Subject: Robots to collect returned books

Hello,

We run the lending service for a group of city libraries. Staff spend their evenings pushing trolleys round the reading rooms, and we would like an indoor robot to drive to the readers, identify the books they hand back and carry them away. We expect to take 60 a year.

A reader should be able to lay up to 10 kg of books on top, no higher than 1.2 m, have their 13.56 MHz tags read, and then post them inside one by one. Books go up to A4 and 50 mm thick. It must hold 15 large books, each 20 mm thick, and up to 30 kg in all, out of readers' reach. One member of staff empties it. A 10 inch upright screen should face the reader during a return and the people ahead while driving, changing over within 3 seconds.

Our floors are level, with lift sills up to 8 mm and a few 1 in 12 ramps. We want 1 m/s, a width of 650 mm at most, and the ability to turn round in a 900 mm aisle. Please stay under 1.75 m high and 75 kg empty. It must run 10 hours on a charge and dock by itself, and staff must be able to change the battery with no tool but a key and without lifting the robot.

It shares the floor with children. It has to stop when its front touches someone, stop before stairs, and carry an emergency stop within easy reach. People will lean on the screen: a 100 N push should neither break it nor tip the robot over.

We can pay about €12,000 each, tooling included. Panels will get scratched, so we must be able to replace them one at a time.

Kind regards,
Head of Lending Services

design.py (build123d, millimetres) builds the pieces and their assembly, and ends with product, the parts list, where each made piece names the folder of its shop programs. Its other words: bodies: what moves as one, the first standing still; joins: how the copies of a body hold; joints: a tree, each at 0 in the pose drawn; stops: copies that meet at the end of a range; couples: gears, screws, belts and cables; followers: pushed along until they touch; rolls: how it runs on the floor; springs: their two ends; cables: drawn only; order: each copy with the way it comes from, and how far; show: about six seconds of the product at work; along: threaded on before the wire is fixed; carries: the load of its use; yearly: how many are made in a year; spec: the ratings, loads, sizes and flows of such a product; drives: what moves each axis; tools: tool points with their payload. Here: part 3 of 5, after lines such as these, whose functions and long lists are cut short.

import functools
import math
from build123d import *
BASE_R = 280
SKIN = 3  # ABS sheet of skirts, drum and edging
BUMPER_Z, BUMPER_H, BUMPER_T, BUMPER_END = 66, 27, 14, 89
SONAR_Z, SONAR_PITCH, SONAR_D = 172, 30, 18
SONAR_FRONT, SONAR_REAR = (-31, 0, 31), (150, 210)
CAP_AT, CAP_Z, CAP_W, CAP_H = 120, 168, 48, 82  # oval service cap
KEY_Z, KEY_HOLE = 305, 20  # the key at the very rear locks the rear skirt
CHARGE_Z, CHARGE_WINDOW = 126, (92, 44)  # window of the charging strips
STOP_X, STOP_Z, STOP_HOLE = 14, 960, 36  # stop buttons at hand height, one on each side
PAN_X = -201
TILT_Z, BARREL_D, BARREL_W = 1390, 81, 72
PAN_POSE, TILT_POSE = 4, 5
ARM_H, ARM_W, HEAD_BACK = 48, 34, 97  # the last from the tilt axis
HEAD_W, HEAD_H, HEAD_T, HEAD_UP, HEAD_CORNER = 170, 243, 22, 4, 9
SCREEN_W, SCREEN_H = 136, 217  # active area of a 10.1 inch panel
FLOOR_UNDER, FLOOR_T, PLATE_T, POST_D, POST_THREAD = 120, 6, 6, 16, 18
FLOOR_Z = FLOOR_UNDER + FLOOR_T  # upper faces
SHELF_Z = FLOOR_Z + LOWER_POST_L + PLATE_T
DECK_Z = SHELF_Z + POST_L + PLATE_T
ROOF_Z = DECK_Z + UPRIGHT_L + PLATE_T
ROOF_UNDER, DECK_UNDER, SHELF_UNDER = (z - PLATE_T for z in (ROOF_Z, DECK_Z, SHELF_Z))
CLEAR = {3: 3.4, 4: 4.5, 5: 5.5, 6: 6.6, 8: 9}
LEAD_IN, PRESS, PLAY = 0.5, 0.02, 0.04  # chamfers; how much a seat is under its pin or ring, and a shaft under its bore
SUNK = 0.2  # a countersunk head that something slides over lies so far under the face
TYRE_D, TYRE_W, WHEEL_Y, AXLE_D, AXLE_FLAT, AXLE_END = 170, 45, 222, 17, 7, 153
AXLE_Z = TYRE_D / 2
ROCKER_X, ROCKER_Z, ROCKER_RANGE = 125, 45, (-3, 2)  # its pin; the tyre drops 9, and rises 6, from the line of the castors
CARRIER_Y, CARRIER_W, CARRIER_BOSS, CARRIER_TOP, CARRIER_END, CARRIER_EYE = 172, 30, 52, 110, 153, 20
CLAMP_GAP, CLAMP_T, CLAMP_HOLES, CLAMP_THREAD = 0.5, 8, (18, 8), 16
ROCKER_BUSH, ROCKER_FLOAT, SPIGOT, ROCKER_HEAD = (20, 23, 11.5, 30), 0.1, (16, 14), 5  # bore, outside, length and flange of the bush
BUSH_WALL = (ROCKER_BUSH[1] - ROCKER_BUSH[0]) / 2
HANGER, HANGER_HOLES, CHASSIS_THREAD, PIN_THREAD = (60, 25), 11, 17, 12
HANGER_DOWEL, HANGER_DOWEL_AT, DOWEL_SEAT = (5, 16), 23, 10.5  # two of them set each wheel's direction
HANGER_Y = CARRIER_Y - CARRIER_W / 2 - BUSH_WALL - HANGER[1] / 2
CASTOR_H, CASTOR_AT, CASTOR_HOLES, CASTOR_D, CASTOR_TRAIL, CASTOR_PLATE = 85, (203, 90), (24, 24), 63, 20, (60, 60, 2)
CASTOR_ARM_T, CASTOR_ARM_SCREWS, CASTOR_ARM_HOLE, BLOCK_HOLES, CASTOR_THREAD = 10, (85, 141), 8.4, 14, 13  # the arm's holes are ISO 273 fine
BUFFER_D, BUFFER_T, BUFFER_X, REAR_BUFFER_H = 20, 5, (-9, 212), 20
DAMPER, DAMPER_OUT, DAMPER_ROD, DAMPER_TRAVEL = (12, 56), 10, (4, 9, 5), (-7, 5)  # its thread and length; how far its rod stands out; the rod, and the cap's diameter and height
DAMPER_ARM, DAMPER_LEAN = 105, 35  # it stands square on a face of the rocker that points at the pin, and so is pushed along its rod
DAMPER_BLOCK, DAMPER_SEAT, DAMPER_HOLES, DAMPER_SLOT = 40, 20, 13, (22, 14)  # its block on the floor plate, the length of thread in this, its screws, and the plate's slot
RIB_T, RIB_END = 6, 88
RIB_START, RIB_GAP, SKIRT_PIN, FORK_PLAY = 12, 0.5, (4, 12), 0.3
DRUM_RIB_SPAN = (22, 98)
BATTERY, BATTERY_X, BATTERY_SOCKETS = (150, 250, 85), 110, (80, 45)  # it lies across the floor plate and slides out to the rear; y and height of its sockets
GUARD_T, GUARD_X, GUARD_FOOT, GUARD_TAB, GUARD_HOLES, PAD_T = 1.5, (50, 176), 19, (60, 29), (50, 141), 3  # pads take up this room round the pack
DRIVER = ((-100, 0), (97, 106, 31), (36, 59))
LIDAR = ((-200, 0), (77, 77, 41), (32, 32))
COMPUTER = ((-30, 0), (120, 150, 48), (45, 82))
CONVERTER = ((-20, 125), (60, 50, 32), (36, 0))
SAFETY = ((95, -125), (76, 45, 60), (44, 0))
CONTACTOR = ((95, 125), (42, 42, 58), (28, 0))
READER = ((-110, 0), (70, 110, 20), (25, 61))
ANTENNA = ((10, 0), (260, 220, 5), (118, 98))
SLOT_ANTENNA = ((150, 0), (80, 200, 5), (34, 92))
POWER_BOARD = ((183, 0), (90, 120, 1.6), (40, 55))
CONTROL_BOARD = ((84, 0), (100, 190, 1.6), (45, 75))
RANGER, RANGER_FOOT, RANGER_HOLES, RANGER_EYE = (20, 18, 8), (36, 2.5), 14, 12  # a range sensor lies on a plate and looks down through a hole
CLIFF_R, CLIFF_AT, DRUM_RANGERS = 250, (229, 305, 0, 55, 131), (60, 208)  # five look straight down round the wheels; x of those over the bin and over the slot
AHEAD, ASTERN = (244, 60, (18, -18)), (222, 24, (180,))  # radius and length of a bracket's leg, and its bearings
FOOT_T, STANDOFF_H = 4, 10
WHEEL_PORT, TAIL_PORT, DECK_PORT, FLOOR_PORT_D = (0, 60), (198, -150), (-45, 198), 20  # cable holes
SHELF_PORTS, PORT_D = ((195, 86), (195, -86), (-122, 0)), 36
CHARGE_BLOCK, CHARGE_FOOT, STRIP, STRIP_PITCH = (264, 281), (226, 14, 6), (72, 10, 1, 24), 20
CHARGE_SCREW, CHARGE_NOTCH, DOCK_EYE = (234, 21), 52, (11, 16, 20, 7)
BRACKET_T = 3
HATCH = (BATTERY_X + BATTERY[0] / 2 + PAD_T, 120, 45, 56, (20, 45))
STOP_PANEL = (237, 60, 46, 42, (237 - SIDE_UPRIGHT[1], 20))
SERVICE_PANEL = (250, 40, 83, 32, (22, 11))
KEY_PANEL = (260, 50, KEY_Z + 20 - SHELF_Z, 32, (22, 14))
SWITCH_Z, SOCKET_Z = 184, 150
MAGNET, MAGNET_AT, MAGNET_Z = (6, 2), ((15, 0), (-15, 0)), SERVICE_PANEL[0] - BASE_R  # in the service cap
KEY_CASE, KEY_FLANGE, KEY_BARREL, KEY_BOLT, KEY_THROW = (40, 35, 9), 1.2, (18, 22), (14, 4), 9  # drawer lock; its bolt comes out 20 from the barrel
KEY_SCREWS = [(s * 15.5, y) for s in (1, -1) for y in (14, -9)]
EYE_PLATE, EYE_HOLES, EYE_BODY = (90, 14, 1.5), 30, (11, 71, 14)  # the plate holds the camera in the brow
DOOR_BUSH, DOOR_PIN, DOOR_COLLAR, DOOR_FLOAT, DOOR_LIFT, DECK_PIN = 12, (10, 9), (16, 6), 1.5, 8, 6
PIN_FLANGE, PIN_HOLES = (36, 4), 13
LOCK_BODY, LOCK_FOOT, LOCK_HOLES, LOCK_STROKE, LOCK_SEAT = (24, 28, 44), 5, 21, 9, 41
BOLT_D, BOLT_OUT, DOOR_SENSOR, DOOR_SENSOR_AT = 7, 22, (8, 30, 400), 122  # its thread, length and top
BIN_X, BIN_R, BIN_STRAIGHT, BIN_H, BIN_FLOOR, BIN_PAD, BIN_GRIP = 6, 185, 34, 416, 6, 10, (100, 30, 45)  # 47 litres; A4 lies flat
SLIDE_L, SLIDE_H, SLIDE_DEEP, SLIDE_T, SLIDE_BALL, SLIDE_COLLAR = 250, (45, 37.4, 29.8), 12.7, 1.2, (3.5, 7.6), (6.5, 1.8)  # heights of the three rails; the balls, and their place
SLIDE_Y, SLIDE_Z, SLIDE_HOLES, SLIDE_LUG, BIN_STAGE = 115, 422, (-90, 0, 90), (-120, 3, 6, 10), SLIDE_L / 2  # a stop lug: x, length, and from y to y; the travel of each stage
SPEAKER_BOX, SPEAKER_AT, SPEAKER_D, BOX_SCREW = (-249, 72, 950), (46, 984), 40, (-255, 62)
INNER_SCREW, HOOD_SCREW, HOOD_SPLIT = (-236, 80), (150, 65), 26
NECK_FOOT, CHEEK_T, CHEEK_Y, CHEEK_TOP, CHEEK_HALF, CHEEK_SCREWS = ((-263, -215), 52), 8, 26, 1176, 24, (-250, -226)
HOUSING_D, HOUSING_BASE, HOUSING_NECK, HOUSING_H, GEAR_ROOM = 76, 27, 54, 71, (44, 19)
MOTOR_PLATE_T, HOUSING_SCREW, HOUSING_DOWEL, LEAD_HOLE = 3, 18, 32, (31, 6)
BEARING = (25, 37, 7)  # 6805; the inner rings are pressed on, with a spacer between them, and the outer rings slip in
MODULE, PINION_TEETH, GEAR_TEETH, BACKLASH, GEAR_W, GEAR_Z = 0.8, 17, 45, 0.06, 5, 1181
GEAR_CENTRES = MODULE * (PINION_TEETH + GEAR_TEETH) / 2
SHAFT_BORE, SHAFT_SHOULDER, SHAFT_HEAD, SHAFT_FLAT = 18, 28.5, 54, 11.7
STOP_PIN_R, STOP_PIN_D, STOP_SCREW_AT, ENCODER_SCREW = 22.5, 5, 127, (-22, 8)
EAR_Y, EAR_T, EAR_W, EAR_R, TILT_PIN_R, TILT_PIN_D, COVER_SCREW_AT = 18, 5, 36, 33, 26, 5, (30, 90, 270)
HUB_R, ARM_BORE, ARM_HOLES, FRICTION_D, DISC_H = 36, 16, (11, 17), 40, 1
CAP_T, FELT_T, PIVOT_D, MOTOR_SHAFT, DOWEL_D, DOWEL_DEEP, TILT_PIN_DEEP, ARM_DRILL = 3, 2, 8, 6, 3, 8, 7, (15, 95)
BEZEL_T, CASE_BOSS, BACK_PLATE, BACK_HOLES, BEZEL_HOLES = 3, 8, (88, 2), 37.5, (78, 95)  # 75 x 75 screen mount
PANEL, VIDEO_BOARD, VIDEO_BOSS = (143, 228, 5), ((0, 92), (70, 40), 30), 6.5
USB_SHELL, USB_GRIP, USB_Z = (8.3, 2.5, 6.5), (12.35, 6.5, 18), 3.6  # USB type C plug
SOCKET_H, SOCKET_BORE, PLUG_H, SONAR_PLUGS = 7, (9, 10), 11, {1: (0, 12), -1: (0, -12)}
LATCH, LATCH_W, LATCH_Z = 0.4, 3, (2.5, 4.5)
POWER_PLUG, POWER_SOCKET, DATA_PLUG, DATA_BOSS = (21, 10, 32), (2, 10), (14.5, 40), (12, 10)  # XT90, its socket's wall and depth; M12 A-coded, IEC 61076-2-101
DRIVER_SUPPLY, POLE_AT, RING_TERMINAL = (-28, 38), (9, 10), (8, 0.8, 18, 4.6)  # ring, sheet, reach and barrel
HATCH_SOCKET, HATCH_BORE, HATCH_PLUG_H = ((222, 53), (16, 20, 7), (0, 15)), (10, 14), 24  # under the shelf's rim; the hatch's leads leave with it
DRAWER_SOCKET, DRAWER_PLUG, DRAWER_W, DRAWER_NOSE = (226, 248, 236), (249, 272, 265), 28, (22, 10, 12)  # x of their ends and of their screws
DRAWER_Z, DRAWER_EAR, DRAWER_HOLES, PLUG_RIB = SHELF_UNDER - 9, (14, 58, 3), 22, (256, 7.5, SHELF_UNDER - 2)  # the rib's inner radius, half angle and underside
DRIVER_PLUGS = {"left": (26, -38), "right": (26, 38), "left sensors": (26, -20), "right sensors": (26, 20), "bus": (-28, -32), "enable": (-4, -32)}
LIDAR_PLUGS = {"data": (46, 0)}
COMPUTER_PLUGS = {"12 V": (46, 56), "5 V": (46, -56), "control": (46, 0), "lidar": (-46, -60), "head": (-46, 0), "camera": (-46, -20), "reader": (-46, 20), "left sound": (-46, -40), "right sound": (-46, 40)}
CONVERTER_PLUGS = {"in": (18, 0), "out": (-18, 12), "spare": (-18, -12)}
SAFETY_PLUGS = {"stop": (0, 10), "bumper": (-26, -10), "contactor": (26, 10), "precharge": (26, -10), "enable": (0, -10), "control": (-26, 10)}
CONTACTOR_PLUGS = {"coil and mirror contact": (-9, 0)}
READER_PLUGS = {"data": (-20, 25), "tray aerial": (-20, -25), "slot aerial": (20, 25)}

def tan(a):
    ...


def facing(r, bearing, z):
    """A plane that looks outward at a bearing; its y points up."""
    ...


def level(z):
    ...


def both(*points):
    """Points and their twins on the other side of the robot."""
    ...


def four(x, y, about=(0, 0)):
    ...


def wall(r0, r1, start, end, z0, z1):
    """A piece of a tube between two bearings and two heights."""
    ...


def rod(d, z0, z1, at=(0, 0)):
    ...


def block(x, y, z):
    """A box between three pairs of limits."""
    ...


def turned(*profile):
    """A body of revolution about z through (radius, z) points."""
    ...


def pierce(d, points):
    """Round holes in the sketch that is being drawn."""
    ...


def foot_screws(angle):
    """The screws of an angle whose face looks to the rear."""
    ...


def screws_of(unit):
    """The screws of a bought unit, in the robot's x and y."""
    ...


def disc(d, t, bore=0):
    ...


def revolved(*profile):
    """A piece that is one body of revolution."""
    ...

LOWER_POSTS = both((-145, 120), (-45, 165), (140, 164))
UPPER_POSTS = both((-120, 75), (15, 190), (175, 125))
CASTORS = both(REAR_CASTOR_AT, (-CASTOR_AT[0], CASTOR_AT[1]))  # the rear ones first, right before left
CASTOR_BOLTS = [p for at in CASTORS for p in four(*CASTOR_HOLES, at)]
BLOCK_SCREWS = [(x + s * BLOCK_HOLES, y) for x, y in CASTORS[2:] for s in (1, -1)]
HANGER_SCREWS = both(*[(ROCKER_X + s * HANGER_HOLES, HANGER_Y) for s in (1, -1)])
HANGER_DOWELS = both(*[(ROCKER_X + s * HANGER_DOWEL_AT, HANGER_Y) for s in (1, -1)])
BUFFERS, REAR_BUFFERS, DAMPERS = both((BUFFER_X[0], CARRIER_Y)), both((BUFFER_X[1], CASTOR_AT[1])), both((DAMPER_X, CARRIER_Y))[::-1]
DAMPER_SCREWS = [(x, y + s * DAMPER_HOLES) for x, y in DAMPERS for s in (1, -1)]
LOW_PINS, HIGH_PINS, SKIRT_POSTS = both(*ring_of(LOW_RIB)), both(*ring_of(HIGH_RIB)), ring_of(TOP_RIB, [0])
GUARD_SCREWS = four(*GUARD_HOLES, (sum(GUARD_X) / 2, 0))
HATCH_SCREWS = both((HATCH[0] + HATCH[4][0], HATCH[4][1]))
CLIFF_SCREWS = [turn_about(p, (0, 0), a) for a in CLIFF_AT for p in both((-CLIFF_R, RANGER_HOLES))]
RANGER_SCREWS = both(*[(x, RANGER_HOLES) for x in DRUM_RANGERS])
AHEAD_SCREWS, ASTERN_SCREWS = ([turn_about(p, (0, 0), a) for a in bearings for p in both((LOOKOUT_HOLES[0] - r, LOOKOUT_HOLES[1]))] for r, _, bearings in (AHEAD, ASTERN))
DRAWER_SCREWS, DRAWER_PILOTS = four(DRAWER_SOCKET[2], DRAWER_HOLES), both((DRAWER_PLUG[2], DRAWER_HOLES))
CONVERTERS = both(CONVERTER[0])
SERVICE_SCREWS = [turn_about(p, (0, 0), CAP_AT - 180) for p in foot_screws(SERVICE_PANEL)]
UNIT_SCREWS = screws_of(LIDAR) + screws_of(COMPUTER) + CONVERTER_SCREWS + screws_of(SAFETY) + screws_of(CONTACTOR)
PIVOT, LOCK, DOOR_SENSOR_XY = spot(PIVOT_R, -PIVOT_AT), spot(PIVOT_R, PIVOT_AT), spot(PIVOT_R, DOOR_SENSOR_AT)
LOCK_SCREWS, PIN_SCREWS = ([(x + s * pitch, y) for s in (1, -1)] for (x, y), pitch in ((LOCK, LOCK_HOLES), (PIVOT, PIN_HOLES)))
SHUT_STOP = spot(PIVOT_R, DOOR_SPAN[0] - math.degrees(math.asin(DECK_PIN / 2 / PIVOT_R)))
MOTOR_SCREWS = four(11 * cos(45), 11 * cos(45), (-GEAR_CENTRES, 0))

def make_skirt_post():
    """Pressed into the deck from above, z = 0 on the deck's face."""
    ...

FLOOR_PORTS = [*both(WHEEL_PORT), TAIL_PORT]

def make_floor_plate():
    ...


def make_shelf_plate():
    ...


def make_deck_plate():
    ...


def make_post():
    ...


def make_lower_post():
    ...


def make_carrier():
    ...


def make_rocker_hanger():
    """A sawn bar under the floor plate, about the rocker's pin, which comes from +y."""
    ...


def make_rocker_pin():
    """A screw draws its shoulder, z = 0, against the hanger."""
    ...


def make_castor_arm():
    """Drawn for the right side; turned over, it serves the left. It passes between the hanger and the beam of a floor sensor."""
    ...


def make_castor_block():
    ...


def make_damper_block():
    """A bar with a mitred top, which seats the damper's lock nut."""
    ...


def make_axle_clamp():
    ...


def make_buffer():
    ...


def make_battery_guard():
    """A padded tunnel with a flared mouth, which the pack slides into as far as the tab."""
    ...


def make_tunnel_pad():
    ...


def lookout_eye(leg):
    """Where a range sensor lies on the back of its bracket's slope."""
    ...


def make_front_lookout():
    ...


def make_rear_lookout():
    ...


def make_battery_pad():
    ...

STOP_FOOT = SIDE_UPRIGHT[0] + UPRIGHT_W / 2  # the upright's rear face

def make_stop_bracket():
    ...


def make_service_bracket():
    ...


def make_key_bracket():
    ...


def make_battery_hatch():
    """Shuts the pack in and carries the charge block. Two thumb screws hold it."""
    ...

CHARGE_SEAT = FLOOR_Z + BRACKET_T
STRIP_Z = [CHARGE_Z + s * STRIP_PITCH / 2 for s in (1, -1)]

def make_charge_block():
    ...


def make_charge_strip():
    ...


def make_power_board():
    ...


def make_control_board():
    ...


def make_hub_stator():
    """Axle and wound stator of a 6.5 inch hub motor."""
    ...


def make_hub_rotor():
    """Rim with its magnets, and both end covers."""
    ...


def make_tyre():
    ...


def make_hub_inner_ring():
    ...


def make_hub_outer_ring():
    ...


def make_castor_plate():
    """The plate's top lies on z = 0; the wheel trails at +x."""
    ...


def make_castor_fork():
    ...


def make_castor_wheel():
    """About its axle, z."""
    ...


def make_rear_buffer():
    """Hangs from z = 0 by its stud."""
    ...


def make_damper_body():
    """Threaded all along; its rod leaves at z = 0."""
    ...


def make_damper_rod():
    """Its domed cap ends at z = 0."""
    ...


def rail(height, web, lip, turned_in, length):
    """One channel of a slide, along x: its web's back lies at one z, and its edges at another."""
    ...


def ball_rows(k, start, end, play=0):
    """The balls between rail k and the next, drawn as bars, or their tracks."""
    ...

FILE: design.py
def rail_lugs(z, *steps):
    """End stops on a rail's web, between two heights. Step 0 is the lug that runs; -1 and 1 are those that it meets, shut and drawn out."""
    x, length, *y = SLIDE_LUG
    starts = {-1: x - length, 0: x, 1: x + length + BIN_STAGE}
    return [block((starts[k], starts[k] + length), y, z) for k in steps]


def screwed_rail(channel, k, z, lugs):
    """A rail with its tracks, and with tapped collars that reach up from z."""
    with BuildPart() as whole:
        add([channel, *lugs])
        add(ball_rows(k, -1, 1, 0.05), mode=Mode.SUBTRACT)
        add([rod(SLIDE_COLLAR[0], z, z + SLIDE_T + SLIDE_COLLAR[1], (x, 0)) for x in SLIDE_HOLES])
        add([rod(4, 0, SLIDE_DEEP, (x, 0)) for x in SLIDE_HOLES], mode=Mode.SUBTRACT)
    return whole.part


def make_outer_rail():
    """Its back is z = 0, and the slide opens toward +x. The catch that holds it shut is not drawn"""
    return screwed_rail(rail(SLIDE_H[0], 0, SLIDE_DEEP - 1.8, 1.5, SLIDE_L), 0, 0, rail_lugs((SLIDE_T, 3.1), -1, 1))


def make_middle_rail():
    with BuildPart() as middle:
        add(rail(SLIDE_H[1], 3.4, SLIDE_DEEP - 1.4, 1.5, SLIDE_L - 4))
        add(ball_rows(0, -0.46, -0.02) + ball_rows(1, 0.02, 0.46) + rail_lugs((SLIDE_T + 0.3, 4), 0) + rail_lugs((4, 8.5), -1, 1))
    return middle.part


def make_inner_rail():
    return screwed_rail(rail(SLIDE_H[2], SLIDE_DEEP, 5.2, 0, SLIDE_L), 1, SLIDE_DEEP - SLIDE_T - SLIDE_COLLAR[1], rail_lugs((6, SLIDE_DEEP), 0))


def make_rocker_bush():
    bore, outside, length, flange = ROCKER_BUSH
    low, r = BUSH_WALL - length, outside / 2 + PRESS
    return revolved((bore / 2, low), (r - 0.2, low), (r, low + 0.6), (r, 0), (flange / 2, 0), (flange / 2, BUSH_WALL), (bore / 2, BUSH_WALL))


def make_door_bush():
    return revolved((5, -6), (5.8, -6), (6, -5.4), (6, 0), (9, 0), (9, 1), (5, 1))


def sockets(plugs, z, bore=SOCKET_BORE):
    """Keyed socket shells that stand on a face at height z."""
    with BuildPart() as shells:
        with BuildSketch(level(z)):
            with Locations(*plugs):
                Rectangle(bore[0] + 3, bore[1] + 3)
                Rectangle(*bore, mode=Mode.SUBTRACT)
                with Locations((bore[0] / 2, 0)):
                    Rectangle(1.6, 3, mode=Mode.SUBTRACT)  # key
        extrude(amount=SOCKET_H)
        with BuildSketch(level(z + LATCH_Z[0])):
            with Locations(*[(x - bore[0] / 2, y) for x, y in plugs]):
                Rectangle(4, LATCH_W + 0.4)  # window of the latch
        extrude(amount=LATCH_Z[1] - LATCH_Z[0] + 0.1, mode=Mode.SUBTRACT)
    return shells.part


def latching_plug(size, h):
    """The keyed, latching housing at the end of a lead."""
    with BuildPart() as plug:
        with BuildSketch():
            Rectangle(*size)
            with Locations((size[0] / 2, 0)):
                Rectangle(1.4, 2.8)
            RectangleRounded(size[0] - 1.8, size[1] - 2.8, 1, mode=Mode.SUBTRACT)
        extrude(amount=h)
        with BuildSketch(Plane.XZ):
            wall = -size[0] / 2
            Polygon((wall, LATCH_Z[0]), (wall, LATCH_Z[1]), (wall - LATCH, LATCH_Z[1]), align=None)
        extrude(amount=LATCH_W / 2, both=True)
    return plug.part


def make_plug():
    return latching_plug(SOCKET_BORE, PLUG_H)


def make_hatch_plug():
    return latching_plug(HATCH_BORE, HATCH_PLUG_H)


def make_hatch_socket():
    _, (x, y, h), holes = HATCH_SOCKET
    with BuildPart() as socket:
        with BuildSketch():
            RectangleRounded(x, 2 * holes[1] + 9, 2)
            pierce(CLEAR[3], both(holes))
        extrude(amount=DRAWER_EAR[2])
        add([block((-x / 2, x / 2), (-y / 2, y / 2), (0, h)), sockets([(0, 0)], h, HATCH_BORE)])
    return socket.part


def power_section(grow):
    """The outline of an XT90 plug, whose two cut corners key it."""
    with BuildSketch() as outline:
        Rectangle(POWER_PLUG[0] + 2 * grow, POWER_PLUG[1] + 2 * grow)
        chamfer(outline.vertices().group_by(Axis.X)[0], 3 + 2 * grow * tan(22.5) / 2 ** 0.5)
    return outline.sketch


def power_socket():
    with BuildPart() as shell:
        extrude(power_section(POWER_SOCKET[0]), amount=POWER_SOCKET[1])
        extrude(power_section(-PRESS / 2), amount=POWER_SOCKET[1], mode=Mode.SUBTRACT)
    return shell.part


def make_power_plug():
    """Its sprung contacts grip it in the socket."""
    with BuildPart() as plug:
        extrude(power_section(0), amount=POWER_PLUG[2])
        chamfer(plug.edges().group_by(Axis.Z)[0], LEAD_IN)
    return plug.part


def make_data_plug():
    """Its coupling nut screws onto the pack's boss, whose end is z = 0."""
    r, thread, nut = DATA_PLUG[0] / 2, DATA_BOSS[0] / 2, DATA_BOSS[1] - 2
    return revolved((thread, -nut), (r, -nut), (r, 4), (r - 1, 5), (r - 1, 20), (3, DATA_PLUG[1] - nut), (0, DATA_PLUG[1] - nut), (0, 0), (thread, 0))


def make_ring_terminal():
    ring, t, reach, barrel = RING_TERMINAL
    with BuildPart() as terminal:
        with BuildSketch():
            Circle(ring / 2)
            Rectangle(reach / 2, barrel - 1.6, align=(Align.MIN, Align.CENTER))
            Circle(2.15, mode=Mode.SUBTRACT)
        extrude(amount=t)
        with BuildSketch(Plane.YZ.offset(reach)):
            with Locations((0, barrel / 2 + 0.1)):
                Circle(barrel / 2)
        extrude(amount=-reach / 2 - 1)
    return terminal.part


def drawer_half(ends, top):
    """The body of one half of a drawer connector at the rear, which hangs by its ears from a face at height top."""
    with BuildPart() as half:
        with BuildSketch(level(top)):
            with Locations((ends[2], 0)):
                RectangleRounded(*DRAWER_EAR[:2], 3)
            pierce(CLEAR[3], both((ends[2], DRAWER_HOLES)))
        extrude(amount=-DRAWER_EAR[2])
        add(block(ends[:2], (-DRAWER_W / 2, DRAWER_W / 2), (2 * DRAWER_Z - top, top)))
    return half.part


def make_skirt_socket():
    """Its mouth is a funnel, and its insert floats by 1.5 each way"""
    (w, h, deep), mouth = DRAWER_NOSE, Plane((DRAWER_SOCKET[1], 0, DRAWER_Z), x_dir=(0, 1, 0), z_dir=(1, 0, 0))
    with BuildPart() as socket:
        add(drawer_half(DRAWER_SOCKET, SHELF_UNDER))
        with BuildSketch(mouth):
            Rectangle(w + 0.4, h + 0.4)
        extrude(amount=-deep, mode=Mode.SUBTRACT)
        chamfer(socket.faces().sort_by(Axis.X)[-1].inner_wires()[0].edges(), 1.5)
    return socket.part


def make_skirt_plug():
    w, h, deep = DRAWER_NOSE
    with BuildPart() as plug:
        add(drawer_half(DRAWER_PLUG, PLUG_RIB[2]))
        add(block((DRAWER_PLUG[0] - deep, DRAWER_PLUG[0]), (-w / 2, w / 2), (DRAWER_Z - h / 2, DRAWER_Z + h / 2)))
        chamfer(plug.faces().sort_by(Axis.X)[0].edges(), 1)
    return plug.part


def boxed(unit, plugs, fins=0):
    """A housed unit on a foot with screw holes, its sockets on top."""
    _, (x, y, h), holes = unit
    with BuildPart() as case:
        with BuildSketch():
            RectangleRounded(max(x, 2 * holes[0] + 12), max(y, 2 * holes[1] + 12), 3)
            pierce(CLEAR[4], sorted(set(four(*holes))))
        extrude(amount=FOOT_T)
        with BuildSketch():
            RectangleRounded(x, y, 3)
        extrude(amount=h)
        add(sockets(plugs.values(), h))
        if fins:
            with BuildSketch(level(h)):
                with GridLocations(6, 0, fins, 1):
                    Rectangle(3.5, y)
            extrude(amount=-h / 4, mode=Mode.SUBTRACT)
    return case.part


DRIVER_SOCKET = Location((*DRIVER_SUPPLY, DRIVER[1][2]), (0, 0, 90))


def make_wheel_driver():
    with BuildPart() as driver:
        add([boxed(DRIVER, DRIVER_PLUGS, 6), power_socket().moved(DRIVER_SOCKET)])
    return driver.part


def make_computer():
    return boxed(COMPUTER, COMPUTER_PLUGS, 12)


def make_converter():
    return boxed(CONVERTER, CONVERTER_PLUGS, 3)


def make_safety_relay():
    return boxed(SAFETY, SAFETY_PLUGS)


def make_contactor():
    top = CONTACTOR[1][2]
    with BuildPart() as contactor:
        add(boxed(CONTACTOR, CONTACTOR_PLUGS))
        add([rod(4, top - 9, top, at) for at in both(POLE_AT)], mode=Mode.SUBTRACT)  # its poles
    return contactor.part


def make_reader():
    return boxed(READER, READER_PLUGS)


def make_lidar():
    _, (x, y, h), holes = LIDAR
    with BuildPart() as lidar:
        with BuildSketch():
            RectangleRounded(x, y, 5)
            pierce(CLEAR[4], four(*holes))
            with Locations(LIDAR_PLUGS["data"]):
                Rectangle(18, 18)
        extrude(amount=FOOT_T)
        add(turned((0, 0), (36, 0), (36, 17), (34, 18), (34, h - 3), (31, h), (0, h)))  # its beam leaves 28 above the foot
        add(sockets(LIDAR_PLUGS.values(), FOOT_T))
    return lidar.part


ANTENNA_PLUG = (20, -30, 8)  # length, y and depth of the coaxial socket

def make_antenna(unit):
    _, (x, y, t), holes = unit
    length, side, deep = ANTENNA_PLUG
    with BuildPart() as pad:
        with BuildSketch():
            RectangleRounded(x, y, 8)
            pierce(CLEAR[3], four(*holes))
        extrude(amount=t)
        add(block((-x / 2, length - x / 2), (side - 6, side + 6), (-deep, 0)))
    return pad.part


PACK_POWER, PACK_DATA = (Plane((BATTERY[0] / 2, s * BATTERY_SOCKETS[0], BATTERY_SOCKETS[1]), x_dir=(0, 1, 0), z_dir=(1, 0, 0)).location for s in (-1, 1))


def make_battery():
    """Its sockets look to the rear, one at each side of the hatch: XT90 for the current, M12 for the gauge."""
    with BuildPart() as pack:
        Box(*BATTERY, align=(Align.CENTER, Align.CENTER, Align.MIN))
        fillet(pack.edges(), 4)
        add([power_socket().moved(PACK_POWER), rod(DATA_BOSS[0], 0, DATA_BOSS[1]).moved(PACK_DATA)])
    return pack.part


def make_range_sensor():
    """Looks down from z = 0; its leads leave at both ends."""
    (x, y, h), (length, t) = RANGER, RANGER_FOOT
    with BuildPart() as sensor:
        with BuildSketch():
            RectangleRounded(x, length, 3)
            pierce(CLEAR[3], both((0, RANGER_HOLES)))
        extrude(amount=t)
        add(block((-x / 2, x / 2), (-y / 2, y / 2), (0, h)))
        add([rod(4, 0, 1, at) for at in both((0, 2.5))], mode=Mode.SUBTRACT)  # emitter and receiver
    return sensor.part


def make_dock_receiver():
    """Looks along +z from the inner face of the charge block."""
    deep, w, h, eye = DOCK_EYE
    with BuildPart() as receiver:
        add([block((-w / 2, w / 2), (-h / 2, h / 2), (-deep, 0)), rod(eye - 0.4, 0, 3.5)])
    return receiver.part


def make_door_sensor():
    """Its face is z = 0."""
    d, length, _ = DOOR_SENSOR
    return revolved((0, -length), (d / 2 - 1, -length), (d / 2 - 1, 5 - length), (d / 2, 5 - length), (d / 2, -0.5), (d / 2 - 0.5, 0), (0, 0))


def make_skirt_lock():
    """Seats on the back of its panel, z = 0; the barrel looks along +z and the bolt comes out at +y."""
    (w, h, t), (d, length), top = KEY_CASE, KEY_BARREL, KEY_PANEL[2] + SHELF_Z - KEY_Z
    with BuildPart() as case:
        with BuildSketch():
            with Locations((0, top - h / 2)):
                RectangleRounded(w, h, 2)
            pierce(3.4, KEY_SCREWS)
        extrude(amount=-KEY_FLANGE)
        add([block((9 - w / 2, w / 2 - 9), (top - h, top), (-t, 0)), turned((0, 0), (d / 2, 0), (d / 2, length - 0.8), (d / 2 - 0.8, length), (0, length))])
        add(block((-KEY_BOLT[0] / 2 - 0.1, KEY_BOLT[0] / 2 + 0.1), (top - 17 - KEY_THROW, top), (-(t + KEY_BOLT[1]) / 2 - 0.1, (KEY_BOLT[1] - t) / 2 + 0.1)), mode=Mode.SUBTRACT)
        add(rod(11.2, -1.5, length), mode=Mode.SUBTRACT)
    return case.part


def make_skirt_bolt():
    (w, t), top = KEY_BOLT, KEY_PANEL[2] + SHELF_Z - KEY_Z
    with BuildPart() as bolt:
        add(block((-w / 2, w / 2), (top - 16, top + KEY_THROW), (-(KEY_CASE[2] + t) / 2, (t - KEY_CASE[2]) / 2)))
        chamfer(bolt.edges().group_by(Axis.Y)[-1], 0.5)
    return bolt.part


def make_skirt_key():
    """The lock's plug with the key in it."""
    length = KEY_BARREL[1]
    with BuildPart() as key:
        add([rod(11, -1.2, length - 0.2), block((-1, 1), (-3.5, 3.5), (length - 1, length + 5))])
        with BuildSketch(Plane.YZ):
            with Locations((0, length + 12)):
                Circle(9)
            pierce(4, [(0, length + 16)])
        extrude(amount=1, both=True)
    return key.part


SONAR_BODY = (24, 54, 14)


def make_sonar():
    """Looks along +z from the skirt's inner face."""
    w, h, deep = SONAR_BODY
    with BuildPart() as sonar:
        with BuildSketch(level(-0.3)):
            RectangleRounded(w, h, 4)
        extrude(amount=0.3 - deep)
        with BuildSketch(level(-0.3)):
            with GridLocations(0, SONAR_PITCH, 1, 2):
                Circle(SONAR_D / 2 - 0.1)
        extrude(amount=SKIN + 0.8)
        with BuildSketch(level(SKIN + 0.5)):
            with GridLocations(0, SONAR_PITCH, 1, 2):
                Circle(7.6)
                Circle(6.6, mode=Mode.SUBTRACT)
        extrude(amount=-1.5, mode=Mode.SUBTRACT)
        add(sockets(SONAR_PLUGS.values(), -deep - SOCKET_H))
    return sonar.part


def make_bumper():
    with BuildPart() as edge:
        with BuildSketch(Plane.XZ.rotated((0, 0, 180 - BUMPER_END))) as section:
            with Locations((BASE_R, BUMPER_Z)):
                Rectangle(BUMPER_T, BUMPER_H, align=(Align.MIN, Align.CENTER))
            fillet(section.vertices().group_by(Axis.X)[-1], 8)
        revolve(revolution_arc=2 * BUMPER_END)
        ends = [f for f in edge.faces().filter_by(GeomType.PLANE) if abs(f.normal_at().Z) < 0.5]
        chamfer([e for f in ends for e in f.edges() if math.hypot(e.center().X, e.center().Y) > BASE_R + 1], 4)  # end caps
    return edge.part


LIGHT = (2, (43, 53), 86)  # depth, heights, bearing of its ends


def make_light_strip():
    with BuildPart() as strip:
        add(wall(BASE_R - SKIN - LIGHT[0], BASE_R - SKIN, -LIGHT[2], LIGHT[2], *LIGHT[1]))
    return strip.part


def make_grommet(d, t, lip=2):
    """For a hole of d in a plate of t; z = 0 is the plate's underside."""
    r = d / 2
    return revolved((r - 3, -lip), (r + 0.5, -lip), (r + 1.5, 0), (r, 0), (r, t), (r + 3, t), (r + 3, t + lip), (r - 3, t + lip))


def make_lead_sleeve():
    return disc(LEAD_HOLE[1] - 0.1, MOTOR_PLATE_T + HOUSING_BASE, 4)


def make_stop_body():
    """22 mm stop button; z = 0 is the panel's face."""
    return revolved((0, -13), (11, -13), (11, 0), (14.75, 0), (14.75, 10), (13.75, 11), (9.2, 11), (9.2, 5), (0, 5))


def make_stop_head():
    with BuildPart() as head:
        add(rod(40, 20, 39))
        fillet(head.edges().group_by(Axis.Z)[-1], 9.5)
        add(rod(18, 10, 20))
    return head.part


def make_stop_contacts():
    with BuildPart() as contacts:
        add(block((-14.75, 14.75), (-14.75, 14.75), (-19, -13)))
        for s in (1, -1):
            add(block(sorted((s * 0.15, s * 9.85)), (-19, 19), (-47, -19)))
        add([rod(6.5, -47, -44, at) for at in four(5, 14)], mode=Mode.SUBTRACT)  # terminal screws
    return contacts.part


def make_panel_nut(d, across_flats, h):
    with BuildPart() as nut:
        with BuildSketch():
            RegularPolygon(across_flats / 2, 6, major_radius=False)
            Circle(d / 2, mode=Mode.SUBTRACT)
        extrude(amount=-h)
    return nut.part


def make_magnet():
    return disc(*MAGNET)


def make_main_switch():
    with BuildPart() as switch:
        add(turned((0, -28), (8, -28), (8, -16), (9.5, -16), (9.5, 0), (11.5, 0), (11.5, 2), (8, 3), (7, 3), (7, 7), (0, 7.5)))
        add([block((s * 4 - 0.4, s * 4 + 0.4), (-3, 3), (-35, -28)) for s in (1, -1)])
    return switch.part


def make_charge_socket():
    with BuildPart() as socket:
        add(turned((0, -11), (8, -11), (8, 0), (9.5, 0), (9.5, 1.5), (7.8, 1.5), (7.8, 7), (6.2, 7), (6.2, -2), (0, -2)))
        add([rod(2, -16, 4, (s * 3, 0)) for s in (1, -1)])
    return socket.part


def make_lock_body():
    """Hangs under the deck from z = 0."""
    x, y, h = LOCK_BODY
    with BuildPart() as lock:
        add([block((-x / 2, x / 2), (-y / 2, y / 2), (-h, 0)), block((-LOCK_HOLES - 6, LOCK_HOLES + 6), (-6, 6), (-LOCK_FOOT, 0))])
        add([rod(7.1, -20 - LOCK_STROKE, 0)] + [rod(CLEAR[4], -LOCK_FOOT, 0, (s * LOCK_HOLES, 0)) for s in (1, -1)], mode=Mode.SUBTRACT)
        add([rod(9.2, -20 - LOCK_STROKE, -16), rod(7.4, -LOCK_SEAT, -20), rod(4.2, -h, -LOCK_SEAT)], mode=Mode.SUBTRACT)
    return lock.part


def make_lock_bolt():
    """Its slant looks at the door, which pushes it in as it shuts. With the rear skirt off, the knob on its tail draws it by hand."""
    r, knob = BOLT_D / 2, -LOCK_BODY[2] - 12
    with BuildPart() as bolt:
        add(turned((0, knob - 4), (7, knob - 4), (7, knob), (2, knob), (2, -20), (4.5, -20), (4.5, -16), (r, -16), (r, BOLT_OUT), (0, BOLT_OUT)))
        with BuildSketch(Plane.XZ):
            Polygon((0.5 - r, BOLT_OUT), (r + 0.5, BOLT_OUT - BOLT_D - 1), (r + 0.5, BOLT_OUT), align=None)
        extrude(amount=BOLT_D, both=True, mode=Mode.SUBTRACT)
    return bolt.part


def make_lock_spring():
    return disc(7, LOCK_SEAT - 20, 6)


def make_depth_camera():
    """Looks along +z from its back."""
    deep, w, h = EYE_BODY
    with BuildPart() as camera:
        with BuildSketch():
            SlotOverall(w, h)
        extrude(amount=deep)
        add([rod(3, 0, 6, (s * EYE_HOLES, 0)) for s in (1, -1)], mode=Mode.SUBTRACT)
        add([rod(d, deep - 1, deep, (x, 0)) for x, d in ((-28, 8), (-10, 9), (14, 6), (28, 8))], mode=Mode.SUBTRACT)  # lenses and projector
    return camera.part


def make_speaker():
    r = SPEAKER_D / 2
    return revolved((0, 4), (5, 6), (r - 3.5, 0.5), (r - 3.5, 0), (r, 0), (r, 3), (12, 9), (12, 17), (0, 17))


def make_pan_gearbox():
    """28 mm planetary gear motor; its face lies on z = 0."""
    with BuildPart() as box:
        add(turned((0, -33), (14, -33), (14, 0), (8, 0), (8, 2), (3.1, 2), (3.1, -5), (0, -5)))
        add([rod(3, -5, 0, (x + GEAR_CENTRES, y)) for x, y in MOTOR_SCREWS], mode=Mode.SUBTRACT)
    return box.part


def make_pan_motor():
    with BuildPart() as can:
        add(turned((0, -73), (4.4, -73), (4.4, -71), (13, -71), (13.85, -70), (13.85, -33), (0, -33)))
        add([block((-1.2, 1.2), (s * 9 - 0.25, s * 9 + 0.25), (-77, -71)) for s in (1, -1)])  # terminals
    return can.part


def make_motor_shaft():
    with BuildPart() as shaft:
        add(turned((0, -5), (2.99, -5), (2.99, 15.6), (2.6, 16), (0, 16)))
        add(block((2.5, 3), (-3, 3), (4, 16)), mode=Mode.SUBTRACT)
    return shaft.part


def make_inner_ring():
    return disc(28.8, BEARING[2], BEARING[0])


def make_outer_ring():
    return disc(BEARING[1], BEARING[2], 29.3)


def make_encoder_ring():
    return disc(BEARING[1], 6, SHAFT_SHOULDER + 0.04)


def make_encoder_head():
    """Stands on the pan housing, about its axis."""
    with BuildPart() as head:
        add([wall(19, 31, -27, 27, 0, 3), wall(19, 31, -9, 9, 3, 10)])
        add([rod(2.9, 0, 3, at) for at in both(ENCODER_SCREW)], mode=Mode.SUBTRACT)
    return head.part


def make_screen():
    w, h, t = PANEL
    with BuildPart() as screen:
        add([block((-w / 2, w / 2), (-h / 2, h / 2), (-t, 0)), block((-SCREEN_W / 2, SCREEN_W / 2), (-SCREEN_H / 2, SCREEN_H / 2), (0, BEZEL_T - 0.4))])
    return screen.part


def make_video_board():
    _, (w, h), pitch = VIDEO_BOARD
    with BuildPart() as pcb:
        with BuildSketch():
            RectangleRounded(w, h, 2)
            pierce(CLEAR[3], [(s * pitch, 0) for s in (1, -1)])
        extrude(amount=BACK_PLATE[1])
        add([block((-8, 8), (-8, 8), (2, 3.2)), block((-7, 7), (-h / 2, 7 - h / 2), (2, 5.2)), block((-5, 5), (h / 2 - 5, h / 2), (2, 4.5))])  # bridge chip and sockets
        with BuildSketch(Plane.XZ.offset(h / 2)):
            with Locations((0, USB_Z)):
                SlotOverall(USB_SHELL[0] - PRESS, USB_SHELL[1] - PRESS)
        extrude(amount=-USB_SHELL[2], mode=Mode.SUBTRACT)
    return pcb.part


def make_usb_plug():
    """Goes in along +z; its grip ends at z = 0."""
    with BuildPart() as plug:
        for (w, t, length), way in ((USB_SHELL, 1), (USB_GRIP, -1)):
            with BuildSketch():
                SlotOverall(w, t)
            extrude(amount=way * length)
    return plug.part


def make_head_camera():
    with BuildPart() as camera:
        add([block((-30, 30), (-4.5, 4.5), (-4, 0)), rod(6.6, -4, 0), block((-5, 5), (-4.5, 4.5), (-8, -4))])
    return camera.part


# ---------------------------------------------------------------- standard parts
def shank(m, length):
    return [(0, -length), (0.4 * m, -length), (m / 2, 0.1 * m - length)]


def socketed(profile, across_flats, top, deep):
    with BuildPart() as screw:
        add(turned(*profile))
        with BuildSketch(level(top)):
            RegularPolygon(across_flats / 2, 6, major_radius=False)
        extrude(amount=-deep, mode=Mode.SUBTRACT)
    return screw.part


@functools.cache
def make_cap_screw(m, length):  # ISO 4762
    d, key = {2.5: (4.5, 2), 3: (5.5, 2.5), 4: (7, 3), 5: (8.5, 4), 6: (10, 5)}[m]
    return socketed([*shank(m, length), (m / 2, 0), (d / 2, 0), (d / 2, 0.9 * m), (0.45 * d, m), (0, m)], key, m, 0.55 * m)


def make_cover_screw():
    """M4 x 12 with a captive washer, from the washer's face."""
    return socketed([*shank(4, 11.2), (2, 0), (4.5, 0), (4.5, 0.8), (3.5, 0.8), (3.5, 4.4), (3.1, 4.8), (0, 4.8)], 3, 4.8, 2.2)


@functools.cache
def make_button_screw(m, length):  # ISO 7380
    d, key = {3: (5.7, 2), 4: (7.6, 2.5), 6: (10.5, 4), 8: (14, 5)}[m]
    return socketed([*shank(m, length), (m / 2, 0), (d / 2, 0), (d / 2, 0.08 * m), (0.4 * d, 0.36 * m), (0.22 * d, 0.55 * m), (0, 0.55 * m)], key, 0.55 * m, 0.33 * m)


@functools.cache
def make_sunk_screw(m, length):  # ISO 10642
    return socketed([*shank(m, length), (m / 2, -0.62 * m), (1.12 * m, 0), (0, 0)], {4: 2.5, 6: 4}[m], 0, 0.44 * m)


@functools.cache
def make_set_screw(m, length):  # ISO 4026
    return socketed([*shank(m, length), (m / 2, 0), (0, 0)], m / 2, 0, 1.5)


@functools.cache
def make_tapping_screw(d, length):
    head = 0.95 * d
    with BuildPart() as screw:
        add(turned((0, -length), (0.1 * d, -length), (d / 2, 0.8 * d - length), (d / 2, 0), (head, 0), (head, 0.48 * d), (0.62 * d, 0.83 * d), (0, 0.83 * d)))
        with BuildSketch(level(0.83 * d)):
            Rectangle(d, 0.22 * d)
            Rectangle(0.22 * d, d)
        extrude(amount=-0.45 * d, mode=Mode.SUBTRACT)
    return screw.part


def make_shoulder_screw(length):  # ISO 7379, from its shoulder
    m, threaded, relief, head, high, key = 6, 11, 2.6, 13, 5.5, 4
    r, top = (PIVOT_D - PLAY) / 2, length + high
    return socketed([*shank(m, threaded), (m / 2, -relief), (0.38 * m, -relief), (0.38 * m, 0), (r, 0), (r, length), (head / 2, length), (head / 2, top), (0, top)], key, top, 0.6 * high)


def make_disc_spring():
    """DIN 2093 A 16, drawn as pressed to about 970 N: it is 1.25 high when free."""
    return revolved((8, 0), (8, 0.9), (4.1, DISC_H), (4.1, DISC_H - 0.9))


def make_hexagon_bolt(m, length):  # ISO 4017
    across_flats, high = 10, 4
    with BuildPart() as bolt:
        with BuildSketch():
            RegularPolygon(across_flats / 2, 6, major_radius=False)
        extrude(amount=high)
        add(turned(*shank(m, length), (m / 2, 0), (0, 0)))
    return bolt.part


def make_thumb_screw():  # DIN 464, M5 x 8; its knurl is left off
    return revolved(*shank(5, 8), (2.5, 0), (5, 0), (5, 7.5), (9.5, 7.5), (10, 8), (10, 11), (9.5, 11.5), (0, 11.5))


def make_slot_nut():
    """For the 6 slot of an upright, along x; z = 0 is the upright's face."""
    with BuildPart() as nut:
        with BuildSketch(Plane.YZ):
            Polygon((-2.9, -0.6), (-2.9, -1.8), (-4.9, -1.8), (-4.9, -2.8), (-2.9, -4.8), (2.9, -4.8), (4.9, -2.8), (4.9, -1.8), (2.9, -1.8), (2.9, -0.6), align=None)
        extrude(amount=5, both=True)
        add(rod(4, -5, 0), mode=Mode.SUBTRACT)
    return nut.part


@functools.cache
def make_dowel(d, length):  # ISO 2338
    c = 0.1 * d
    return revolved((0, 0), (d / 2 - c, 0), (d / 2, c), (d / 2, length - c), (d / 2 - c, length), (0, length))


def make_insert():
    return revolved((2, -6), (2.5, -6), (2.5, 0), (2, 0))


def make_standoff():
    with BuildPart() as standoff:
        with BuildSketch():
            RegularPolygon(2.75, 6, major_radius=False)
        extrude(amount=STANDOFF_H)
        add(rod(3, -6, 0))
        add(rod(3, STANDOFF_H - 6, STANDOFF_H), mode=Mode.SUBTRACT)
    return standoff.part


# ---------------------------------------------------------------- places
FLIP, HALF_TURN = Rot(180, 0, 0), Rot(0, 0, 180)
SIDES = (Location(), HALF_TURN)  # what is built for the left or the front, and its twin
WHEELS = [side * Location((0, -WHEEL_Y, AXLE_Z), (90, 0, 0)) for side in SIDES]
CARRIERS = [Pos(0, s * CARRIER_Y, AXLE_Z) for s in (-1, 1)]
ROCKER = Pos(ROCKER_X, 0, ROCKER_Z)
DAMPER_TIPS = [ROCKER * Rot(0, DAMPER_LEAN, 0) * Pos(-DAMPER_ARM, y, 0) for _, y in DAMPERS]
QUARTERS = [side * turn for side in SIDES for turn in (Location(), Pos(0, 0, RIB_T) * FLIP)]
HUB_BEARINGS = [wheel * Pos(0, 0, z) for wheel in WHEELS for z in (-24, 10)]
PAN, PINION_POSE = Pos(PAN_X, 0, 0), -PAN_POSE * GEAR_TEETH / PINION_TEETH
TURNED = PAN * Rot(0, 0, PAN_POSE)
NECK = TURNED * Pos(0, 0, TILT_Z)
ARM = NECK * Rot(0, -TILT_POSE, 0)
HEAD = ARM * Plane((HEAD_BACK, 0, HEAD_UP), x_dir=(0, 1, 0), z_dir=(1, 0, 0)).location
MOTOR = Pos(PAN_X - GEAR_CENTRES, 0, CHEEK_TOP)
PINION = Location((PAN_X - GEAR_CENTRES, 0, 0), (0, 0, PINION_POSE))
STOP = Pos(STOP_X, 0, 0) * facing(STOP_PANEL[0], 270, STOP_Z).location
STOP_BRACKET = Plane((STOP_FOOT, STOP_PANEL[0], STOP_Z), x_dir=(0, 1, 0), z_dir=(1, 0, 0)).location
STOP_SCREWS = both((-STOP_PANEL[4][0], STOP_PANEL[4][1]))
STOP_SIDES = (Location(), Pos(0, 0, 2 * STOP_Z) * FLIP)  # the right button, and its twin on the left
STOP_PLACES, STOP_BRACKETS = [side * STOP for side in STOP_SIDES], [side * STOP_BRACKET for side in STOP_SIDES]
KEY = facing(KEY_PANEL[0] - BRACKET_T, 180, KEY_Z).location
LOOKOUTS = [(Rot(0, 0, a + 180) * Pos(r, 0, z), leg) for (r, leg, bearings), z in ((AHEAD, DECK_UNDER), (ASTERN, FLOOR_UNDER)) for a in bearings]
RANGERS = [Rot(0, 0, a) * Pos(-CLIFF_R, 0, FLOOR_Z) for a in CLIFF_AT] + [Pos(x, 0, ROOF_Z) for x in DRUM_RANGERS] + [place * lookout_eye(leg).location for place, leg in LOOKOUTS]
SLIDES = [Location((BIN_X, s * SLIDE_Y, SLIDE_Z), (90 * s, 0, 0)) for s in (-1, 1)]
PACK = Pos(BATTERY_X, 0, FLOOR_Z)
SUPPLY_PLUGS, GAUGE_PLUG = [PACK * PACK_POWER, Pos(*DRIVER[0], FLOOR_Z) * DRIVER_SOCKET], PACK * PACK_DATA * Pos(0, 0, DATA_BOSS[1])
POLES = [Pos(*CONTACTOR[0], SHELF_Z + CONTACTOR[1][2]) * Pos(at) for at in both(POLE_AT)]
HATCH_JACK = Pos(*HATCH_SOCKET[0], SHELF_UNDER) * FLIP * HALF_TURN  # its latch looks to the rear
TUNNEL_PADS = [Pos(BATTERY_X, 0, FLOOR_Z) * place for s in (-1, 1) for place in (Pos(0, s * BATTERY[1] / 4, BATTERY[2] + PAD_T) * FLIP, Location((0, s * (BATTERY[1] / 2 + PAD_T), BATTERY[2] / 2), (90 * s, 0, 0)))]
RECEIVER = facing(CHARGE_BLOCK[1] - 4, 180, CHARGE_Z).location
AERIALS = [Pos(*ANTENNA[0], ROOF_Z + STANDOFF_H), Pos(*SLOT_ANTENNA[0], ROOF_UNDER - STANDOFF_H) * FLIP]
USB = HEAD * Location((0, VIDEO_BOARD[0][1] - VIDEO_BOARD[1][1] / 2, VIDEO_BOSS + USB_Z), (-90, 0, 0))
SWITCH, SOCKET = (facing(SERVICE_PANEL[0], CAP_AT, z).location for z in (SWITCH_Z, SOCKET_Z))
CAP = facing(BASE_R, CAP_AT, CAP_Z).location
SONARS = [facing(BASE_R - SKIN, a, SONAR_Z).location for a in SONAR_FRONT + SONAR_REAR]
SPEAKERS = [Location((SPEAKER_BOX[0], s * SPEAKER_AT[0], SPEAKER_AT[1]), (0, 90, 0)) for s in (-1, 1)]
DRUM_TURNS = (Location(), Rot(0, 0, -sum(DRUM_RIB_SPAN)))
READER_PLACE = Pos(*READER[0], ROOF_UNDER) * FLIP
PLUGS = {name: [place * Pos(*at, unit[1][2]) for at in plugs.values()] for name, place, unit, plugs in (
    ("Wheel driver-1", Pos(*DRIVER[0], FLOOR_Z), DRIVER, DRIVER_PLUGS), ("Computer-1", Pos(*COMPUTER[0], SHELF_Z), COMPUTER, COMPUTER_PLUGS),
    ("Converter 12 V-1", Pos(*CONVERTERS[0], SHELF_Z), CONVERTER, CONVERTER_PLUGS), ("Converter 5 V-1", Pos(*CONVERTERS[1], SHELF_Z), CONVERTER, {k: CONVERTER_PLUGS[k] for k in ("in", "out")}),
    ("Safety relay-1", Pos(*SAFETY[0], SHELF_Z), SAFETY, SAFETY_PLUGS), ("Contactor-1", Pos(*CONTACTOR[0], SHELF_Z), CONTACTOR, CONTACTOR_PLUGS), ("Tag reader-1", READER_PLACE, READER, READER_PLUGS))}
PLUGS["Lidar-1"] = [Pos(*LIDAR[0], SHELF_Z) * Pos(*LIDAR_PLUGS["data"], FOOT_T)]
PLUGS |= {f"Sonar-{k}": [sonar * Pos(*at, -SONAR_BODY[2]) * FLIP for at in SONAR_PLUGS.values()] for k, sonar in enumerate(SONARS, 1)}  # the last of a chain holds its terminator


def down(points, z):
    """Places of screws that go in from above."""
    return [Pos(x, y, z) for x, y in points]


def up(points, z):
    return [Pos(x, y, z) * FLIP for x, y in points]


def outward(y, points=((0, 0),), frame=NECK):
    """Places along the tilt axis, y from the middle, with z outward: the left ones, then the right ones."""
    return [frame * Location((x, s * y, z), (-90 * s, 0, 0)) for s in (-1, 1) for x, z in points]


def placed(piece, places):
    return [piece.moved(place) for place in places]


if __name__ == "__main__":
    m4x10, m3x6, m6x20 = make_cap_screw(4, 10), make_cap_screw(3, 6), make_cap_screw(6, 20)
    standoff, converter = make_standoff(), make_converter()
    board_holes, antenna_holes, slot_holes = screws_of(POWER_BOARD) + screws_of(CONTROL_BOARD), screws_of(ANTENNA), screws_of(SLOT_ANTENNA)
    disc_places = [place * (Pos(0, 0, DISC_H) * FLIP if k == 1 else Location()) for k in range(3) for place in outward(EAR_Y + EAR_T + k * DISC_H)]
    arm_screws = [(x, s * CARRIER_Y) for s in (-1, 1) for x in CASTOR_ARM_SCREWS]
    rail_holes = [(x, 0) for x in SLIDE_HOLES]
    assembly = Compound(children=[
        Pos(0, 0, FLOOR_UNDER) * make_floor_plate(),  # Floor plate-1
        *placed(make_castor_block(), down(CASTORS[2:], CASTOR_H)),  # Castor block
        *placed(make_castor_plate(), down(CASTORS, CASTOR_H)),  # Castor plate
        *placed(make_castor_fork(), down(CASTORS, CASTOR_H)),  # Castor fork
        *placed(make_castor_wheel(), [Location((x + CASTOR_TRAIL, y, CASTOR_D / 2), (90, 0, 0)) for x, y in CASTORS]),  # Castor wheel
        *placed(make_hexagon_bolt(6, 12), up(CASTOR_BOLTS, CASTOR_H - CASTOR_PLATE[2])),  # Castor bolt
        *placed(make_hub_stator(), WHEELS),  # Hub stator
        *placed(make_hub_rotor(), WHEELS),  # Hub rotor
        *placed(make_tyre(), WHEELS),  # Tyre
        *placed(make_hub_inner_ring(), HUB_BEARINGS),  # Hub inner ring
        *placed(make_hub_outer_ring(), HUB_BEARINGS),  # Hub outer ring
        *placed(make_carrier(), CARRIERS),  # Wheel carrier
        *placed(make_axle_clamp(), [c * Pos(0, 0, -AXLE_FLAT - CLAMP_T) for c in CARRIERS]),  # Axle clamp
        *placed(make_cap_screw(5, 20), [c * p for c in CARRIERS for p in up(four(*CLAMP_HOLES), -AXLE_FLAT - CLAMP_T)]),  # Clamp screw
        *placed(make_castor_arm(), [Pos(0, 0, CASTOR_H + CASTOR_ARM_T) * FLIP, Pos(0, 0, CASTOR_H)]),  # Castor arm
        *placed(make_rocker_bush(), outward(CARRIER_Y + CARRIER_W / 2, frame=ROCKER) + [p * FLIP for p in outward(CARRIER_Y - CARRIER_W / 2, frame=ROCKER)]),  # Rocker bush
        *placed(make_rocker_pin(), outward(HANGER_Y + HANGER[1] / 2, frame=ROCKER)),  # Rocker pin
        *placed(make_rocker_hanger(), [ROCKER * side * Pos(0, HANGER_Y, 0) for side in SIDES[::-1]]),  # Rocker hanger
        *placed(make_dowel(*HANGER_DOWEL), down(HANGER_DOWELS, FLOOR_Z - HANGER_DOWEL[1])),  # Hanger dowel
        *placed(make_button_screw(8, 20), down(BLOCK_SCREWS + HANGER_SCREWS, FLOOR_Z) + down(arm_screws, CASTOR_H + CASTOR_ARM_T)
                + [p * FLIP for p in outward(HANGER_Y - HANGER[1] / 2, frame=ROCKER)]),  # Chassis screw
        *placed(make_buffer(), down(BUFFERS, FLOOR_UNDER - BUFFER_T)),  # Buffer
        *placed(make_rear_buffer(), down(REAR_BUFFERS, FLOOR_UNDER)),  # Rear buffer
        *placed(make_damper_block(), down(DAMPERS, FLOOR_Z)),  # Damper block
        *placed(make_cap_screw(5, 20), up(DAMPER_SCREWS, FLOOR_UNDER)),  # Damper screw
        *placed(make_damper_body(), [tip * Pos(0, 0, DAMPER_OUT) for tip in DAMPER_TIPS]),  # Damper body
        *placed(make_damper_rod(), DAMPER_TIPS),  # Damper rod
        *placed(make_panel_nut(DAMPER[0], 14, 4), [p * Rot(0, DAMPER_LEAN, 0) * Pos(0, 0, DAMPER_SEAT) * FLIP for p in down(DAMPERS, FLOOR_Z)]),  # Damper nut
        *placed(make_dowel(*SKIRT_PIN), down(LOW_PINS, FLOOR_Z - SKIRT_PIN[1]) + down(HIGH_PINS, SHELF_UNDER)),  # Skirt pin
        *placed(make_lower_post(), down(LOWER_POSTS, FLOOR_Z)),  # Lower post
        *placed(make_post(), down(UPPER_POSTS, SHELF_Z)),  # Post
        *placed(m6x20, up(LOWER_POSTS, FLOOR_UNDER) + down(LOWER_POSTS, SHELF_Z) + up(UPPER_POSTS, SHELF_UNDER)),  # Post screw
        PACK * make_battery(),  # Battery-1
        *placed(make_power_plug(), SUPPLY_PLUGS),  # Power plug
        GAUGE_PLUG * make_data_plug(),  # Data plug-1
        Pos(0, 0, FLOOR_Z) * make_battery_guard(),  # Battery guard-1
        *placed(make_tunnel_pad(), TUNNEL_PADS),  # Tunnel pad
        *placed(make_cap_screw(4, 6), down(GUARD_SCREWS, FLOOR_Z + GUARD_T)),  # Guard screw
        Pos(HATCH[0], 0, FLOOR_Z) * HALF_TURN * make_battery_hatch(),  # Battery hatch-1
        Location((HATCH[0], 0, FLOOR_Z + HATCH[2] / 2 + BRACKET_T), (0, -90, 0)) * make_battery_pad(),  # Battery pad-1
        *placed(make_thumb_screw(), down(HATCH_SCREWS, CHARGE_SEAT)),  # Thumb screw
        *placed(make_cap_screw(4, 8), down(SERVICE_SCREWS, FLOOR_Z + BRACKET_T) + down(foot_screws(KEY_PANEL), SHELF_Z + BRACKET_T) + [place * p for place in STOP_BRACKETS for p in down(STOP_SCREWS, BRACKET_T)]),  # Bracket screw
        Pos(*DRIVER[0], FLOOR_Z) * make_wheel_driver(),  # Wheel driver-1
        *placed(make_range_sensor(), RANGERS),  # Range sensor

        *placed(m3x6, down(CLIFF_SCREWS, FLOOR_Z + RANGER_FOOT[1]) + down(RANGER_SCREWS, ROOF_Z + RANGER_FOOT[1])
                + [sensor * p for sensor in RANGERS[-3:] for p in down(both((0, RANGER_HOLES)), RANGER_FOOT[1])]),  # Sensor screw
        *placed(make_front_lookout(), [place for place, _ in LOOKOUTS[:2]]),  # Front lookout
        LOOKOUTS[2][0] * make_rear_lookout(),  # Rear lookout-1
        *placed(make_sunk_screw(4, 10), down(AHEAD_SCREWS, DECK_Z - SUNK) + down(ASTERN_SCREWS, FLOOR_Z - SUNK)),  # Lookout screw
        *placed(standoff, down(board_holes, SHELF_Z) + down(antenna_holes, ROOF_Z) + up(slot_holes, ROOF_UNDER)),  # Standoff
        Pos(*POWER_BOARD[0], SHELF_Z + STANDOFF_H) * make_power_board(),  # Power board-1
        Pos(*CONTROL_BOARD[0], SHELF_Z + STANDOFF_H) * make_control_board(),  # Control board-1
        *placed(m3x6, down(board_holes, SHELF_Z + STANDOFF_H + POWER_BOARD[1][2])),  # Board screw
        *placed(make_grommet(FLOOR_PORT_D, FLOOR_T), down(FLOOR_PORTS, FLOOR_UNDER)),  # Floor grommet
        make_charge_block(),  # Charge block-1
        *placed(make_charge_strip(), [Pos(CHARGE_BLOCK[1], 0, z) for z in STRIP_Z]),  # Charge strip
        RECEIVER * make_dock_receiver(),  # Dock receiver-1
        Rot(0, 0, CAP_AT - 180) * Pos(SERVICE_PANEL[0], 0, FLOOR_Z) * make_service_bracket(),  # Service bracket-1
        SWITCH * make_main_switch(),  # Main switch-1
        SWITCH * Pos(0, 0, -BRACKET_T) * make_panel_nut(19, 22, 3),  # Switch nut-1
        SOCKET * make_charge_socket(),  # Charge socket-1
        SOCKET * Pos(0, 0, -BRACKET_T) * make_panel_nut(16, 19, 3),  # Socket nut-1
        Pos(0, 0, SHELF_UNDER) * make_shelf_plate(),  # Shelf plate-1
        *placed(make_grommet(PORT_D, PLATE_T), down(SHELF_PORTS, SHELF_UNDER)),  # Shelf grommet
        *placed(make_skirt_socket(), SIDES[::-1]),  # Skirt socket
        HATCH_JACK * make_hatch_socket(),  # Hatch socket-1
        HATCH_JACK * Pos(0, 0, HATCH_SOCKET[1][2]) * make_hatch_plug(),  # Hatch plug-1
        *placed(make_cap_screw(3, 8), up(DRAWER_SCREWS + screws_of(HATCH_SOCKET), SHELF_UNDER - DRAWER_EAR[2])),  # Socket screw
        Pos(*LIDAR[0], SHELF_Z) * make_lidar(),  # Lidar-1
        Pos(*COMPUTER[0], SHELF_Z) * make_computer(),  # Computer-1
        Pos(*CONVERTERS[0], SHELF_Z) * converter,  # Converter 12 V-1
        Pos(*CONVERTERS[1], SHELF_Z) * converter,  # Converter 5 V-1
        Pos(*SAFETY[0], SHELF_Z) * make_safety_relay(),  # Safety relay-1
        Pos(*CONTACTOR[0], SHELF_Z) * make_contactor(),  # Contactor-1
        *placed(make_ring_terminal(), POLES),  # Ring terminal
        *placed(make_button_screw(4, 8), [pole * Pos(0, 0, RING_TERMINAL[1]) for pole in POLES]),  # Pole screw
        *placed(m4x10, down(screws_of(DRIVER), FLOOR_Z + FOOT_T) + down(both(CHARGE_SCREW), CHARGE_SEAT + CHARGE_FOOT[2]) + down(UNIT_SCREWS, SHELF_Z + FOOT_T)
                + up(LOCK_SCREWS, DECK_UNDER - LOCK_FOOT) + up(screws_of(READER), ROOF_UNDER - FOOT_T) + down(both(INNER_SCREW), ROOF_Z + FOOT_T)
                + up(PIN_SCREWS, DECK_UNDER - PIN_FLANGE[1])),  # Unit screw
        Pos(KEY_PANEL[0], 0, SHELF_Z) * make_key_bracket(),  # Key bracket-1
        KEY * make_skirt_lock(),  # Skirt lock-1
        KEY * make_skirt_bolt(),  # Skirt bolt-1
        KEY * make_skirt_key(),  # Skirt key-1
        *placed(m3x6, [KEY * p for p in up(KEY_SCREWS, -KEY_FLANGE)]),  # Lock screw
        *placed(make_stop_bracket(), STOP_BRACKETS),  # Stop bracket
        *placed(make_slot_nut(), [place * p * Rot(0, 0, 90) for place in STOP_BRACKETS for p in down(STOP_SCREWS, 0)]),  # Slot nut
        *placed(make_stop_body(), STOP_PLACES),  # Stop body
        *placed(make_stop_head(), STOP_PLACES),  # Stop head
        *placed(make_panel_nut(22, 26, 6), [place * Pos(0, 0, -BRACKET_T) for place in STOP_PLACES]),  # Stop nut
        *placed(make_stop_contacts(), STOP_PLACES),  # Stop contacts
        Pos(0, 0, DECK_UNDER) * make_deck_plate(),  # Deck plate-1
        *placed(make_sunk_screw(6, 20), down(UPPER_POSTS, DECK_Z)),  # Deck screw
        Pos(*SHUT_STOP, DECK_UNDER) * make_dowel(DECK_PIN, 24),  # Deck pin-1
        *placed(make_skirt_post(), down(SKIRT_POSTS, DECK_Z)),  # Skirt post
        Pos(*LOCK, DECK_UNDER) * make_lock_body(),  # Lock body-1
